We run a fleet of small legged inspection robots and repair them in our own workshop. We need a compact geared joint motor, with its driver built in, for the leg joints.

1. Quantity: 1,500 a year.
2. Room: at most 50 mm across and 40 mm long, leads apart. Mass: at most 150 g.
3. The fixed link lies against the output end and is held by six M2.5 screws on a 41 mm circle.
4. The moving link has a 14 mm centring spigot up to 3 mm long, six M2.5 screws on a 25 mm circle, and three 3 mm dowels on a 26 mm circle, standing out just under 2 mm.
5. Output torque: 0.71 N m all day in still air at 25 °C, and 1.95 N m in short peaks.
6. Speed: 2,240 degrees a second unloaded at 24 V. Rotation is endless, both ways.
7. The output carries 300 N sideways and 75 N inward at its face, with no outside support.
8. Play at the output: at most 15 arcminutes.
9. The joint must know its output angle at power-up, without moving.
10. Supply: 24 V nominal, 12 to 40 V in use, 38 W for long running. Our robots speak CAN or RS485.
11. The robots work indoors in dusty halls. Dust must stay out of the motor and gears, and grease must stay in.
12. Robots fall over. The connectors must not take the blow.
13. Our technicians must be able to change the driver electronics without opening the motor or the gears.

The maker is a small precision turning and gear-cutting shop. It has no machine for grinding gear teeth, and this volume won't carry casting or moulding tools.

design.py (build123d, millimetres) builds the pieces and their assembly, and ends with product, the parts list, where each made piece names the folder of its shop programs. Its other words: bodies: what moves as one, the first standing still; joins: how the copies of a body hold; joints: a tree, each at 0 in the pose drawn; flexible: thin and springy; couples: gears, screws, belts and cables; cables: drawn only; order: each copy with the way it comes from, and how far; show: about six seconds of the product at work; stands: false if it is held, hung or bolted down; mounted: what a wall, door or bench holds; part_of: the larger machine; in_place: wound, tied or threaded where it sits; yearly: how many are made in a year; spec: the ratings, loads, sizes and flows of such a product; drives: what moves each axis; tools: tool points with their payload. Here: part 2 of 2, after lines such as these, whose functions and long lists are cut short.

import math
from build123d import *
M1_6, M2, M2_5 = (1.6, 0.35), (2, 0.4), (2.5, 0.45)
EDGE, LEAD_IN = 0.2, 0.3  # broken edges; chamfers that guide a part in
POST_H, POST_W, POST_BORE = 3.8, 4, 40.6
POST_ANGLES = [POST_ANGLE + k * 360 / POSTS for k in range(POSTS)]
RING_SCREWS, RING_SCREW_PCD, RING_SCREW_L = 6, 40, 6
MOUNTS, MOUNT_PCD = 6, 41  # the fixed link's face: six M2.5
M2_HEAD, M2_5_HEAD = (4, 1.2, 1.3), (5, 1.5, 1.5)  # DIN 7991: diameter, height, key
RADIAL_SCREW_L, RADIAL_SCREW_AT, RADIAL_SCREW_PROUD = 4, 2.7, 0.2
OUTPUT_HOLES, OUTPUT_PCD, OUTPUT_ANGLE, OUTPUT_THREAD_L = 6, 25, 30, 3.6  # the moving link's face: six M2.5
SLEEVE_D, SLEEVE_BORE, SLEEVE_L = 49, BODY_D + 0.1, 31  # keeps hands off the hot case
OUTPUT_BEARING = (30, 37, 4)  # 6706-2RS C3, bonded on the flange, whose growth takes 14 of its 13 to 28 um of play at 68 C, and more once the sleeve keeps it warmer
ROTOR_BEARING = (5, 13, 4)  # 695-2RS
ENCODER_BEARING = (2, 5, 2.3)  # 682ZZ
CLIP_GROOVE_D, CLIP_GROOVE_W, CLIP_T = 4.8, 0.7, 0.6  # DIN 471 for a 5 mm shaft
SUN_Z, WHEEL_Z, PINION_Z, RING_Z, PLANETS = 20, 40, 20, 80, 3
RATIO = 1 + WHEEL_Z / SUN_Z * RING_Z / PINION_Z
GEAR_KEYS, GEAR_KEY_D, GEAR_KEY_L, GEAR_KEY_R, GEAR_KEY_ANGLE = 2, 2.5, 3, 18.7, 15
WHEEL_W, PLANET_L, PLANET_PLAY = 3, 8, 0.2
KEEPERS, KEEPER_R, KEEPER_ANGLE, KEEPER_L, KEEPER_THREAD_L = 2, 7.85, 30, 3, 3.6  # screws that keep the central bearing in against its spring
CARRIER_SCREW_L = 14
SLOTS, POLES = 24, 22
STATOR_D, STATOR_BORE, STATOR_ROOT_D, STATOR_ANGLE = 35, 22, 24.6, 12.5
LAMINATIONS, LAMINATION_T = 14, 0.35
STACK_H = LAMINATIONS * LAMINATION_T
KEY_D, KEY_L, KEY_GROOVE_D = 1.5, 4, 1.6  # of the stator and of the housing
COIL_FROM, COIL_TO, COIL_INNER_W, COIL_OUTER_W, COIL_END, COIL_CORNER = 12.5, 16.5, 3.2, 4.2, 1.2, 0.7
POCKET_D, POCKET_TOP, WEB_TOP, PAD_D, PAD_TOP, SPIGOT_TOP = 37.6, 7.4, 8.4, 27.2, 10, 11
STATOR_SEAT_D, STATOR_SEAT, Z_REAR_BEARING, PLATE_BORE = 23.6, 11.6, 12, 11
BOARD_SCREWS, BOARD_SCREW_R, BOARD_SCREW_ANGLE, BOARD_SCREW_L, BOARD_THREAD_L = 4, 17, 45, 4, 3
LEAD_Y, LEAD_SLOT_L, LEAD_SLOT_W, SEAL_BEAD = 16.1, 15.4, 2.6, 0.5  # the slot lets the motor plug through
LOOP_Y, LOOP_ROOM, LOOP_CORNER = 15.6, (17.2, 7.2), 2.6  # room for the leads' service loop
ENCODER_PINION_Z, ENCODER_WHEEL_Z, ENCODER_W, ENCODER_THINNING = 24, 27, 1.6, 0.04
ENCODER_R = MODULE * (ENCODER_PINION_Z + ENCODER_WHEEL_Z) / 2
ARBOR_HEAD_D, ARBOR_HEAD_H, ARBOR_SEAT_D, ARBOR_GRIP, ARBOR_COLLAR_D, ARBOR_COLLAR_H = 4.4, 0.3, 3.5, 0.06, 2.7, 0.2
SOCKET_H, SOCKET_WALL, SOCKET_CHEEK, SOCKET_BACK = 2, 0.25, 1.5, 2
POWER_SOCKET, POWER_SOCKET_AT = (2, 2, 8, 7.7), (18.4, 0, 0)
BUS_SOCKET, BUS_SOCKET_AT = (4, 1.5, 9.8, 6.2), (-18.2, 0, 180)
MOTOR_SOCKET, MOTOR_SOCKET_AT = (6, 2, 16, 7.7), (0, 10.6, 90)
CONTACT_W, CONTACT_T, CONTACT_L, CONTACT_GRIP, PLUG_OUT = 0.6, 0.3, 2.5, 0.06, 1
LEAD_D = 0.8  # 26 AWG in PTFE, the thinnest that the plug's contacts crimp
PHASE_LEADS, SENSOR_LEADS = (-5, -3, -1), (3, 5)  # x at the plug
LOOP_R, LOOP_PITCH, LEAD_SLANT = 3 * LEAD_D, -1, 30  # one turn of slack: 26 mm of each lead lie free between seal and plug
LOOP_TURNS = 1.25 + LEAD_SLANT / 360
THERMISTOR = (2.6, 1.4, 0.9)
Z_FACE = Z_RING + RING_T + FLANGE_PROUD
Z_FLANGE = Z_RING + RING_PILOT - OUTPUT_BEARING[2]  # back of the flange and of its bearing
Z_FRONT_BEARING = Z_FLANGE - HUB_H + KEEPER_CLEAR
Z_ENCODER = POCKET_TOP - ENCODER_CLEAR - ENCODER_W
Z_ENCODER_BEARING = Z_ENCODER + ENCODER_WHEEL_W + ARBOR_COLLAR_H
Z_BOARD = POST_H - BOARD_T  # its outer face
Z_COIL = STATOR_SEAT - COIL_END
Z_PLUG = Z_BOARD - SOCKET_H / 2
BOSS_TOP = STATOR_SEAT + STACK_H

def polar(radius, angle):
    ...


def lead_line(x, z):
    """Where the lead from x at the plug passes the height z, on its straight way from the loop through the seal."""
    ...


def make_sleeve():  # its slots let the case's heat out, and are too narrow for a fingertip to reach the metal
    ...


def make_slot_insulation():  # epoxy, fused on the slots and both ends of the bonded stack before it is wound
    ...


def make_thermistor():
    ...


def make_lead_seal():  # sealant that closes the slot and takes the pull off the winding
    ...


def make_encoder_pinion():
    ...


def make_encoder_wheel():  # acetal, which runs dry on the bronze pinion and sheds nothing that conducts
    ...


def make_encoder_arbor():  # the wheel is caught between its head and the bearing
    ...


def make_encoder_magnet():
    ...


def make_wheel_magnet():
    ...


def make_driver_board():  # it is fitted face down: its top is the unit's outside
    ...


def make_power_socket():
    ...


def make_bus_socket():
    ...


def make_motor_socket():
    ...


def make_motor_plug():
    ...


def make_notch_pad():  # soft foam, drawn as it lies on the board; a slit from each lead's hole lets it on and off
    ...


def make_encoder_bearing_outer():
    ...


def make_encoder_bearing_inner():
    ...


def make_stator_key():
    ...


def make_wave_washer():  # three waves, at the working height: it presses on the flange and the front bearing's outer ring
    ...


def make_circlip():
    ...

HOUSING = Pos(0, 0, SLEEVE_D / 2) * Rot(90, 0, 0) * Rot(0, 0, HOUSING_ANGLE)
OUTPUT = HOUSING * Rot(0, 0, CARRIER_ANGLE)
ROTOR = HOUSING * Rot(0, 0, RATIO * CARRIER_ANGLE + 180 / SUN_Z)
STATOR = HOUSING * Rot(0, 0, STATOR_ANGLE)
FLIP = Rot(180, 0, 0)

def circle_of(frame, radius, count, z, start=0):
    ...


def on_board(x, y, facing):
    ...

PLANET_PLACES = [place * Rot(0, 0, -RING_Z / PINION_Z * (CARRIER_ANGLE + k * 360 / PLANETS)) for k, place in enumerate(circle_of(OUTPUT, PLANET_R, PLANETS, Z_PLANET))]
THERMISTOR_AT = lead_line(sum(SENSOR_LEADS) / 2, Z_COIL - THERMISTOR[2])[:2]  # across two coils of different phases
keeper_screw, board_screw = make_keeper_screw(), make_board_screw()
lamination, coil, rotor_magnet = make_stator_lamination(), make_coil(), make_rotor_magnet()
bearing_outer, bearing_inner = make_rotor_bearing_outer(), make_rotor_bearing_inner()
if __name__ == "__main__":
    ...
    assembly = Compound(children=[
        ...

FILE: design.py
        HOUSING * Pos(0, 0, Z_REAR_BEARING) * bearing_outer,  # Rotor bearing outer-2
        ROTOR * Pos(0, 0, Z_REAR_BEARING) * bearing_inner,  # Rotor bearing inner-2
        ROTOR * Pos(0, 0, Z_REAR_BEARING - CLIP_T) * make_circlip(),  # Circlip-1
        OUTPUT * Pos(0, 0, Z_FRONT_BEARING + ROTOR_BEARING[2]) * make_wave_washer(),  # Wave washer-1
        *[STATOR * Pos(0, 0, STATOR_SEAT + k * LAMINATION_T) * lamination for k in range(LAMINATIONS)],  # Stator lamination
        STATOR * Pos(0, 0, STATOR_SEAT) * make_slot_insulation(),  # Slot insulation-1
        STATOR * Pos(STATOR_BORE / 2, 0, BOSS_TOP - KEY_L) * make_stator_key(),  # Stator key-1
        *[place * coil for place in circle_of(STATOR, COIL_FROM, SLOTS, STATOR_SEAT + STACK_H / 2)],  # Coil
        HOUSING * Pos(*THERMISTOR_AT, Z_COIL) * make_thermistor(),  # Thermistor-1
        HOUSING * Pos(0, LEAD_Y, POCKET_TOP) * make_lead_seal(),  # Lead seal-1
        HOUSING * Pos(0, 0, Z_ENCODER) * make_encoder_pinion(),  # Encoder pinion-1
        HOUSING * Pos(ENCODER_R, 0, Z_ENCODER) * make_encoder_wheel(),  # Encoder wheel-1
        HOUSING * Pos(ENCODER_R, 0, Z_ENCODER) * make_encoder_arbor(),  # Encoder arbor-1
        HOUSING * Pos(0, 0, Z_ENCODER) * make_encoder_magnet(),  # Encoder magnet-1
        HOUSING * Pos(ENCODER_R, 0, Z_ENCODER - ARBOR_HEAD_H) * make_wheel_magnet(),  # Wheel magnet-1
        HOUSING * Pos(ENCODER_R, 0, Z_ENCODER_BEARING) * make_encoder_bearing_outer(),  # Encoder bearing outer-1
        HOUSING * Pos(ENCODER_R, 0, Z_ENCODER_BEARING) * make_encoder_bearing_inner(),  # Encoder bearing inner-1
        HOUSING * Pos(0, 0, POST_H) * FLIP * make_driver_board(),  # Driver board-1
        *[place * FLIP * board_screw for place in circle_of(HOUSING, BOARD_SCREW_R, BOARD_SCREWS, Z_BOARD, BOARD_SCREW_ANGLE)],  # Board screw
        on_board(*POWER_SOCKET_AT) * make_power_socket(),  # Power socket-1
        on_board(*BUS_SOCKET_AT) * make_bus_socket(),  # Bus socket-1
        on_board(*MOTOR_SOCKET_AT) * make_motor_socket(),  # Motor socket-1
        on_board(*MOTOR_SOCKET_AT) * make_motor_plug(),  # Motor plug-1
        HOUSING * make_notch_pad(),  # Notch pad-1
        HOUSING * Pos(0, 0, POST_H) * make_sleeve(),  # Sleeve-1
    ])


def point(x, y, z, frame=HOUSING):
    return [round(v, 3) for v in (frame * Pos(x, y, z)).position]


def way(x, y, z, frame=HOUSING):
    return [round(v, 4) for v in (frame * Pos(x, y, z)).position - frame.position]


def copies(piece, count, first=1):
    return [f"{piece}-{k}" for k in range(first, first + count)]


def put(names, along, travel):
    return {"put": names if isinstance(names, list) else [names], "from": along, "travel": travel}


def tapped(thread, start, end, male=False):
    return {"male": male, "d": thread[0], "pitch": thread[1], "from": list(start), "to": list(end)}


def motor_lead(x, end, colour):
    """From the plug once round the service loop, then straight through the seal to the height end."""
    through = [["housing", point(x, MOTOR_SOCKET_AT[1] + PLUG_OUT, Z_PLUG), way(0, 1, 0)]]
    for angle in [*range(0, 360 + 90, 45), 360 * LOOP_TURNS]:
        down, out = polar(LOOP_R, angle)
        through.append(["housing", point(x + LOOP_PITCH * angle / 360, LOOP_Y + out, Z_PLUG + LOOP_R - down), way(0, *polar(1, angle))])
    through += [["housing", point(*lead_line(x, z)), way(0, *polar(1, 90 + LEAD_SLANT))] for z in (POCKET_TOP, end)]
    return {"d": LEAD_D, "finish": f"{colour} plastic", "through": through}


FRONT, REAR = [0, -1, 0], [0, 1, 0]
AL, HARD_AL, BLACK = "aluminium 6061-T6", "aluminium 7075-T6", "black anodised aluminium"
GEAR_STEEL = "alloy steel 42CrMo4"  # tempered to 30 HRC as sold; the pinions are hardened after cutting, so each mesh pairs a hard gear with a tough one
PLANET_NUMBERS = range(1, PLANETS + 1)
BEARING_6706, BEARING_682 = "thin section ball bearing 6706-2RS C3, 30 x 37 x 4, 0.95 kN", "ball bearing 682ZZ, 2 x 5 x 2.3"

product = {
    "name": "Planetary joint actuator",
    "yearly": 1500,
    "part_of": "legged robot or robot arm",
    "stands": False,
    "mounted": ["Barrel-1", "Front ring-1"],
    "pieces": {
        "Barrel": {"folder": "barrel", "material": AL, "finish": BLACK},
        "Front ring": {"folder": "front_ring", "material": AL, "finish": BLACK},
        "Rear plate": {"folder": "rear_plate", "material": AL, "finish": BLACK},
        "Output flange": {"folder": "output_flange", "material": HARD_AL, "finish": "aluminium"},
        "Rear carrier": {"folder": "rear_carrier", "material": HARD_AL, "finish": "aluminium"},
        "Ring gear": {"folder": "ring_gear", "material": GEAR_STEEL, "finish": "steel"},
        "Planet wheel": {"folder": "planet_wheel", "material": GEAR_STEEL, "finish": "steel"},
        "Planet pinion": {"folder": "planet_pinion", "material": GEAR_STEEL, "finish": "steel"},
        "Sun shaft": {"folder": "sun_shaft", "material": "stainless steel 420", "finish": "ground steel"},
        "Rotor disc": {"folder": "rotor_disc", "material": HARD_AL, "finish": "aluminium"},
        "Rotor yoke": {"folder": "rotor_yoke", "material": "mild steel S235", "finish": "nickel"},
        "Stator lamination": {"folder": "stator_lamination", "material": "electrical steel M270-35A", "finish": "steel"},
        "Encoder pinion": {"folder": "encoder_pinion", "material": "phosphor bronze", "finish": "bronze"},
        "Encoder wheel": {"folder": "encoder_wheel", "material": "acetal (POM)", "finish": "white plastic"},
        "Encoder arbor": {"folder": "encoder_arbor", "material": "brass C360", "finish": "brass"},
        "Driver board": {"folder": "driver_board", "material": "FR4", "finish": "green plastic"},
        "Sleeve": {"folder": "sleeve", "material": "PA6", "finish": "black plastic"},
        "Coil": {"bought": "enamelled copper wire 0.28 mm, class H, 31 turns wound on the tooth", "material": "copper", "finish": "copper", "grams": 0.29},
        "Slot insulation": {"bought": "epoxy resin, insulating powder for stator cores, class F", "material": "epoxy resin", "finish": "green plastic", "grams": 0.48},
        "Lead seal": {"bought": "neutral-cure RTV silicone sealant", "material": "silicone", "finish": "black rubber", "grams": 0.07},
        "Rotor magnet": {"bought": "neodymium arc magnet N45SH, 38 x 35.5 x 5, 13.5 degrees", "material": "neodymium", "finish": "nickel", "grams": 0.2},
        "Encoder magnet": {"bought": "neodymium disc magnet N38SH, 4 x 1.5, magnetised across", "material": "neodymium", "finish": "nickel", "grams": 0.14},
        "Wheel magnet": {"bought": "neodymium disc magnet N38SH, 2 x 1, magnetised across", "material": "neodymium", "finish": "nickel", "grams": 0.024},
        "Thermistor": {"bought": "NTC thermistor 10 k, epoxy bead", "material": "epoxy", "finish": "black plastic", "grams": 0.02},
        "Output bearing outer": {"bought": BEARING_6706, "material": "bearing steel", "finish": "ground steel", "grams": 3.9},
        "Output bearing inner": {"bought": BEARING_6706, "material": "bearing steel", "finish": "ground steel", "grams": 3.2},
        "Rotor bearing outer": {"bought": "BEARING 695", "finish": "ground steel", "grams": 1.6},
        "Rotor bearing inner": {"bought": "BEARING 695", "finish": "ground steel", "grams": 0.7},
        "Encoder bearing outer": {"bought": BEARING_682, "material": "bearing steel", "finish": "ground steel", "grams": 0.13},
        "Encoder bearing inner": {"bought": BEARING_682, "material": "bearing steel", "finish": "ground steel", "grams": 0.07},
        "Wave washer": {"bought": "wave spring washer for a 13 mm bearing seat, 12.6 x 10 x 0.2, 15 N", "material": "spring steel", "finish": "bright steel", "grams": 0.072, "flexible": True},
        "Circlip": {"bought": "shaft circlip DIN 471 5 x 0.6, groove 4.8 x 0.7", "material": "spring steel", "finish": "blackened spring steel", "grams": 0.09, "flexible": True},
        "Thrust washer": {"bought": "shim ring 4 x 7 x 0.2, hardened steel", "material": "spring steel", "finish": "steel", "grams": 0.04},
        "Bearing shim": {"bought": "bearing shim 35.4 x 36.9 x 0.2, steel, from a set of 0.14 to 0.36 in steps of 0.02", "material": "spring steel", "finish": "steel", "grams": 0.13},
        "Planet bush": {"bought": "wrapped composite bush 4 x 5.5 x 3", "material": "mild steel strip with sintered bronze and PTFE lining", "finish": "tin-plated steel", "grams": 0.25},
        "Planet pin": {"bought": "hardened dowel pin 4 m6 x 14, steel, ISO 8734", "material": "hardened steel, 60 HRC", "finish": "ground steel", "grams": 1.37},
        "Gear key": {"bought": "ISO2338 2.5x3"},
        "Stator key": {"bought": "ISO2338 1.5x4"},
        "Housing key": {"bought": "ISO2338 1.5x4"},
        # Every screw goes in with medium threadlocker, which also closes the through holes
        "Ring screw": {"bought": "countersunk socket screw DIN 7991 M2 x 6", "material": "steel", "finish": "blackened steel", "grams": 0.17,
                       "threads": [tapped(M2, (0, 0, -M2_HEAD[1]), (0, 0, -RING_SCREW_L), True)]},
        "Radial screw": {"bought": "countersunk socket screw DIN 7991 M2 x 4", "material": "stainless steel", "finish": "stainless steel", "grams": 0.12,
                         "threads": [tapped(M2, (0, 0, -M2_HEAD[1]), (0, 0, -RADIAL_SCREW_L), True)]},
        "Carrier screw": {"bought": "countersunk socket screw DIN 7991 M2.5 x 14", "material": "steel", "finish": "blackened steel", "grams": 0.5,
                          "threads": [tapped(M2_5, (0, 0, -M2_5_HEAD[1]), (0, 0, -CARRIER_SCREW_L), True)]},
        "Keeper screw": {"bought": "ISO7045 M1.6x3", "finish": "blackened steel"},
        "Board screw": {"bought": "ISO7045 M2x4", "finish": "blackened steel"},
        "Notch pad": {"bought": "self-adhesive silicone foam pad, cut to shape", "material": "silicone foam", "finish": "black rubber", "grams": 0.06, "flexible": True},
        "Power socket": {"bought": "Molex Pico-Lock 2.0 socket 205338-0002, 2 ways, 6.5 A", "material": "PA6", "finish": "black plastic", "grams": 0.2},
        "Bus socket": {"bought": "Molex Pico-Lock 1.5 socket 504050-0491, 4 ways", "material": "PA6", "finish": "black plastic", "grams": 0.2},
        "Motor socket": {"bought": "Molex Pico-Lock 2.0 socket 205338-0006, 6 ways, 5 A", "material": "PA6", "finish": "black plastic", "grams": 0.4},
        "Motor plug": {"bought": "Molex Pico-Lock 2.0 plug 205341, 6 ways, 5 A", "material": "PA6", "finish": "white plastic", "grams": 0.3},
    },
    "bodies": {
        "housing": ["Barrel-1"],
        "output": ["Output flange-1", "Rear carrier-1", "Output bearing inner-1", "Rotor bearing outer-1", "Wave washer-1", *copies("Planet pin", PLANETS),
                   *copies("Carrier screw", PLANETS), *copies("Thrust washer", 2 * PLANETS), *copies("Keeper screw", KEEPERS)],
        **{f"planet {k}": [f"Planet pinion-{k}", f"Planet wheel-{k}", f"Planet bush-{k}", f"Planet bush-{k + PLANETS}"] for k in PLANET_NUMBERS},
        "rotor": ["Sun shaft-1", "Rotor disc-1", "Rotor yoke-1", *copies("Rotor magnet", POLES), *copies("Rotor bearing inner", 2), "Circlip-1",
                  "Encoder pinion-1", "Encoder magnet-1"],
        "encoder wheel": ["Encoder wheel-1", "Encoder arbor-1", "Wheel magnet-1", "Encoder bearing inner-1"],
    },
    "joins": [
        # pressed in with retaining compound
        *[[inner, outer, how] for how in ("press", "glue") for inner, outer in (
            ("Ring gear-1", "Barrel-1"), *[(pin, "Output flange-1") for pin in copies("Planet pin", PLANETS)], ("Rotor disc-1", "Sun shaft-1"),
            ("Rotor yoke-1", "Rotor disc-1"), ("Rotor bearing outer-2", "Rear plate-1"), ("Encoder pinion-1", "Sun shaft-1"),
            ("Encoder bearing inner-1", "Encoder arbor-1"), *[(f"Planet wheel-{k}", f"Planet pinion-{k}") for k in PLANET_NUMBERS])],
        *[[f"Planet bush-{n}", f"Planet pinion-{k}", "press"] for k in PLANET_NUMBERS for n in (k, k + PLANETS)],
        ["Encoder wheel-1", "Encoder arbor-1", "press"],
        # slip fits filled with retaining compound
        ["Output bearing inner-1", "Output flange-1", "glue"],
        ["Encoder bearing outer-1", "Rear plate-1", "glue"],
        *[[key, "Barrel-1", "glue"] for key in copies("Gear key", GEAR_KEYS)],
        ["Housing key-1", "Rear plate-1", "glue"],
        # in the motor: epoxy and varnish for 155 C
        *[[magnet, "Rotor yoke-1", "glue"] for magnet in copies("Rotor magnet", POLES)],
        *[[sheet, "Rear plate-1", "glue"] for sheet in copies("Stator lamination", LAMINATIONS)],
        *[[f"Stator lamination-{k + 1}", f"Stator lamination-{k}", "glue"] for k in range(1, LAMINATIONS)],
        ["Slot insulation-1", "Stator lamination-1", "glue"],  # it fuses to every sheet
        *[[winding, "Slot insulation-1", "glue"] for winding in copies("Coil", SLOTS)],
        ["Stator key-1", "Rear plate-1", "glue"],
        *[["Thermistor-1", winding, "glue"] for winding in ("Coil-5", "Coil-6")],
        ["Lead seal-1", "Rear plate-1", "glue"],  # it bonds as it cures
        ["Encoder magnet-1", "Encoder pinion-1", "glue"],
        ["Wheel magnet-1", "Encoder arbor-1", "glue"],
        *[[f"{name} socket-1", "Driver board-1", "solder"] for name in ("Power", "Bus", "Motor")],
        ["Sleeve-1", "Barrel-1", "glue"],  # silicone, which gives as the plastic grows
        ["Notch pad-1", "Driver board-1", "glue"],  # its own adhesive, which peels off
        ["Motor plug-1", "Motor socket-1", "press"],  # two side latches hold it, and let go by hand; only the contacts' grip is drawn
    ],
    "joints": [
        {"name": "output", "type": "hinge", "on": "housing", "moves": "output", "at": point(0, 0, Z_FLANGE + OUTPUT_BEARING[2] / 2), "axis": FRONT},
        {"name": "rotor", "type": "hinge", "on": "housing", "moves": "rotor", "at": point(0, 0, Z_REAR_BEARING + ROTOR_BEARING[2] / 2), "axis": FRONT},
        *[{"name": f"planet {k}", "type": "hinge", "on": "output", "moves": f"planet {k}", "at": point(0, 0, PLANET_L / 2, place), "axis": FRONT}
          for k, place in zip(PLANET_NUMBERS, PLANET_PLACES)],
        {"name": "encoder wheel", "type": "hinge", "on": "housing", "moves": "encoder wheel", "at": point(ENCODER_R, 0, Z_ENCODER_BEARING + ENCODER_BEARING[2] / 2), "axis": FRONT},
    ],
    "couples": [
        *[{"follows": f"planet {k}", "drive": "output", "ratio": -RING_Z / PINION_Z, "between": [f"Planet pinion-{k}", "Ring gear-1"]} for k in PLANET_NUMBERS],
        # the rotor drives the output, and its sun meshes with all three wheels
        {"follows": "rotor", "drive": "output", "ratio": RATIO, "between": ["Sun shaft-1", "Planet wheel-1"]},
        {"follows": "encoder wheel", "drive": "rotor", "ratio": -ENCODER_PINION_Z / ENCODER_WHEEL_Z, "between": ["Encoder wheel-1", "Encoder pinion-1"]},
    ],
    # Rated: 0.059 N m/A x 1.5 A x 9 x 0.9 = 0.71 N m. Peak: 0.263 N m at the 4.6 A limit gives 1.95 down to an efficiency of 0.83. 140 rpm/V x 24 V / 9 = 374 rpm.
    # 2.3 ohms between lines lose 3.9 W at the rated torque: in still air at 25 C, on no link and without the sleeve, the winding settles at 86 C and the case at 68 C
    "drives": [{"joint": "output", "by": ["Stator lamination-1", "Rotor yoke-1"], "rated": 0.71, "peak": 1.95, "speed": 2240}],
    "tools": [{"on": "Output flange-1", "at": point(OUTPUT_PCD / 2, 0, Z_FACE), "payload_kg": 5.7}],  # the rated torque, hung on the bolt circle
    # Rails: 24 V (12 to 40 V), 4.6 A at most, from the power socket through a 6.3 A fuse to the bridge, the gate driver and the step-down regulator;
    #   a surge diode behind the fuse clamps it under 65 V, and blows the fuse if the supply is reversed;
    #   3.3 V, 0.15 A, from that regulator to the processor, both angle sensors and the CAN and RS485 transceivers.
    # Motor: three MOSFET half bridges with 10 milliohm shunts; three leads from the motor plug to the star-connected winding.
    #   The gate driver trips at 10 A; the processor limits the current and its time, and shorts the phases if braking lifts the rail over 42 V.
    #   The leads end on the end turns; the wires from there to each phase's first coil, between coils and to the star point are left off
    # Thermistor: a processor input; two leads from the same plug. The encoders' sensors sit on the board and need no cable.
    # There is no brake, fan or stop button: the robot's emergency stop cuts the 24 V outside the unit.
    "cables": [*[motor_lead(x, Z_COIL, "black") for x in PHASE_LEADS], *[motor_lead(x, Z_COIL - THERMISTOR[2], "white") for x in SENSOR_LEADS]],
    "order": [
        {"group": "stator", "steps": [
            {"put": ["Stator lamination-1"]},
            *[put(sheet, FRONT, 5) for sheet in copies("Stator lamination", LAMINATIONS - 1, 2)],
            {"put": ["Slot insulation-1"], "in_place": "poured"},
            *[{"put": copies("Coil", SLOTS)[k::2], "in_place": "wound"} for k in (0, 1)],
            put("Thermistor-1", REAR, 5)]},
        {"group": "rotor", "steps": [
            {"put": ["Rotor yoke-1"]},
            put("Rotor disc-1", FRONT, 8),
            put(copies("Rotor magnet", POLES), REAR, 10),
            put("Sun shaft-1", FRONT, 20)]},  # then balanced with epoxy putty inside the skirt
        {"group": "encoder wheel", "steps": [
            {"put": ["Encoder arbor-1"]},
            put("Encoder wheel-1", FRONT, 6),
            put(["Encoder bearing outer-1", "Encoder bearing inner-1"], FRONT, 5)]},
        {"group": "motor", "steps": [
            {"put": ["Rear plate-1"]},
            put(["Rotor bearing outer-2", "Rotor bearing inner-2"], FRONT, 8),
            put("@stator", FRONT, 10),
            put(["Stator key-1", "Housing key-1"], FRONT, 10),
            {"put": ["Lead seal-1"], "in_place": "poured"},
            put("@rotor", FRONT, 15),
            put("Circlip-1", REAR, 14),
            put("Encoder pinion-1", REAR, 14)]},  # with the shaft's nose on the anvil, so that no bearing takes the press
        {"group": "flange", "steps": [
            {"put": ["Output flange-1"]},
            put("Wave washer-1", REAR, 8),
            put(["Rotor bearing outer-1", "Rotor bearing inner-1"], REAR, 8),
            put(copies("Keeper screw", KEEPERS), REAR, 8),
            put(copies("Planet pin", PLANETS), REAR, 10),
            put(["Output bearing outer-1", "Output bearing inner-1"], REAR, 18)]},  # after the pins, which would strain its seat
        *[{"group": f"planet {k}", "steps": [
            {"put": [f"Planet pinion-{k}"]},
            put(f"Planet wheel-{k}", REAR, 6),
            put(f"Planet bush-{k}", REAR, 6),  # after the wheel, on a mandrel that burnishes the bore to size
            put(f"Planet bush-{k + PLANETS}", FRONT, 6)]} for k in PLANET_NUMBERS],
        {"group": "driver", "steps": [
            {"put": ["Driver board-1"]},
            put(["Power socket-1", "Bus socket-1", "Motor socket-1"], REAR, 5)]},
        {"put": ["Barrel-1"]},
        put("Ring gear-1", FRONT, 12),  # two pilots on the press tool line its notches up with the barrel's grooves
        put(copies("Gear key", GEAR_KEYS), FRONT, 10),
        put("Bearing shim-1", FRONT, 8),  # picked after gauging the seat, the bearing and the front ring
        put("@flange", FRONT, 18),
        put("Front ring-1", FRONT, 8),
        put(copies("Ring screw", RING_SCREWS), FRONT, 10),
        put(copies("Thrust washer", PLANETS), REAR, 28),
        *[put(f"@planet {k}", REAR, 28) for k in PLANET_NUMBERS],  # bores and teeth greased
        put(copies("Thrust washer", PLANETS, PLANETS + 1), REAR, 20),
        put("Rear carrier-1", REAR, 28),
        put(copies("Carrier screw", PLANETS), REAR, 30),
        put("@motor", REAR, 30),
        put("Sleeve-1", REAR, 40),  # before the radial screws, whose heads stand proud in its slots
        *[put(f"Radial screw-{k}", way(*polar(1, angle), 0), 8) for k, angle in enumerate(POST_ANGLES, 1)],
        put("@encoder wheel", REAR, 12),
        put(["Encoder magnet-1", "Wheel magnet-1"], REAR, 10),
        put("@driver", REAR, 10),
        put(copies("Board screw", BOARD_SCREWS), REAR, 10),
        {"put": ["Motor plug-1"], "path": [way(0, MOTOR_SOCKET[3] - SOCKET_BACK + EDGE, 0), way(0, 0, -5)]},
        put("Notch pad-1", REAR, 10),
    ],
    "show": [
        {"move": {"output": 90}, "seconds": 1.2},
        {"move": {"output": -90}, "seconds": 1.6},
        {"move": {"output": 0}, "seconds": 1},
        {"move": {"output": 360}, "seconds": 2.4, "steady": True},
    ],
    "spec": {
        "size": [SLEEVE_D, Z_FACE, SLEEVE_D],
        "grams": 143,
        "volts": 24,
        "watts": 38,  # no IP number: sealed bearings, close spigots and the lead seal close the motor, but the board lies open
        "mates": [["Output flange-1", f"PCD {OUTPUT_PCD}"], ["Barrel-1", f"PCD {MOUNT_PCD}"]],
        "loads": [{"on": "Output flange-1", "newtons": 300, "way": [0, 0, -1], "at": point(0, 0, Z_FACE)},
                  {"on": "Output flange-1", "newtons": 75, "way": REAR, "at": point(0, 0, Z_FACE)},
                  {"joint": "output", "newton_metres": 1.95}],
    },
}
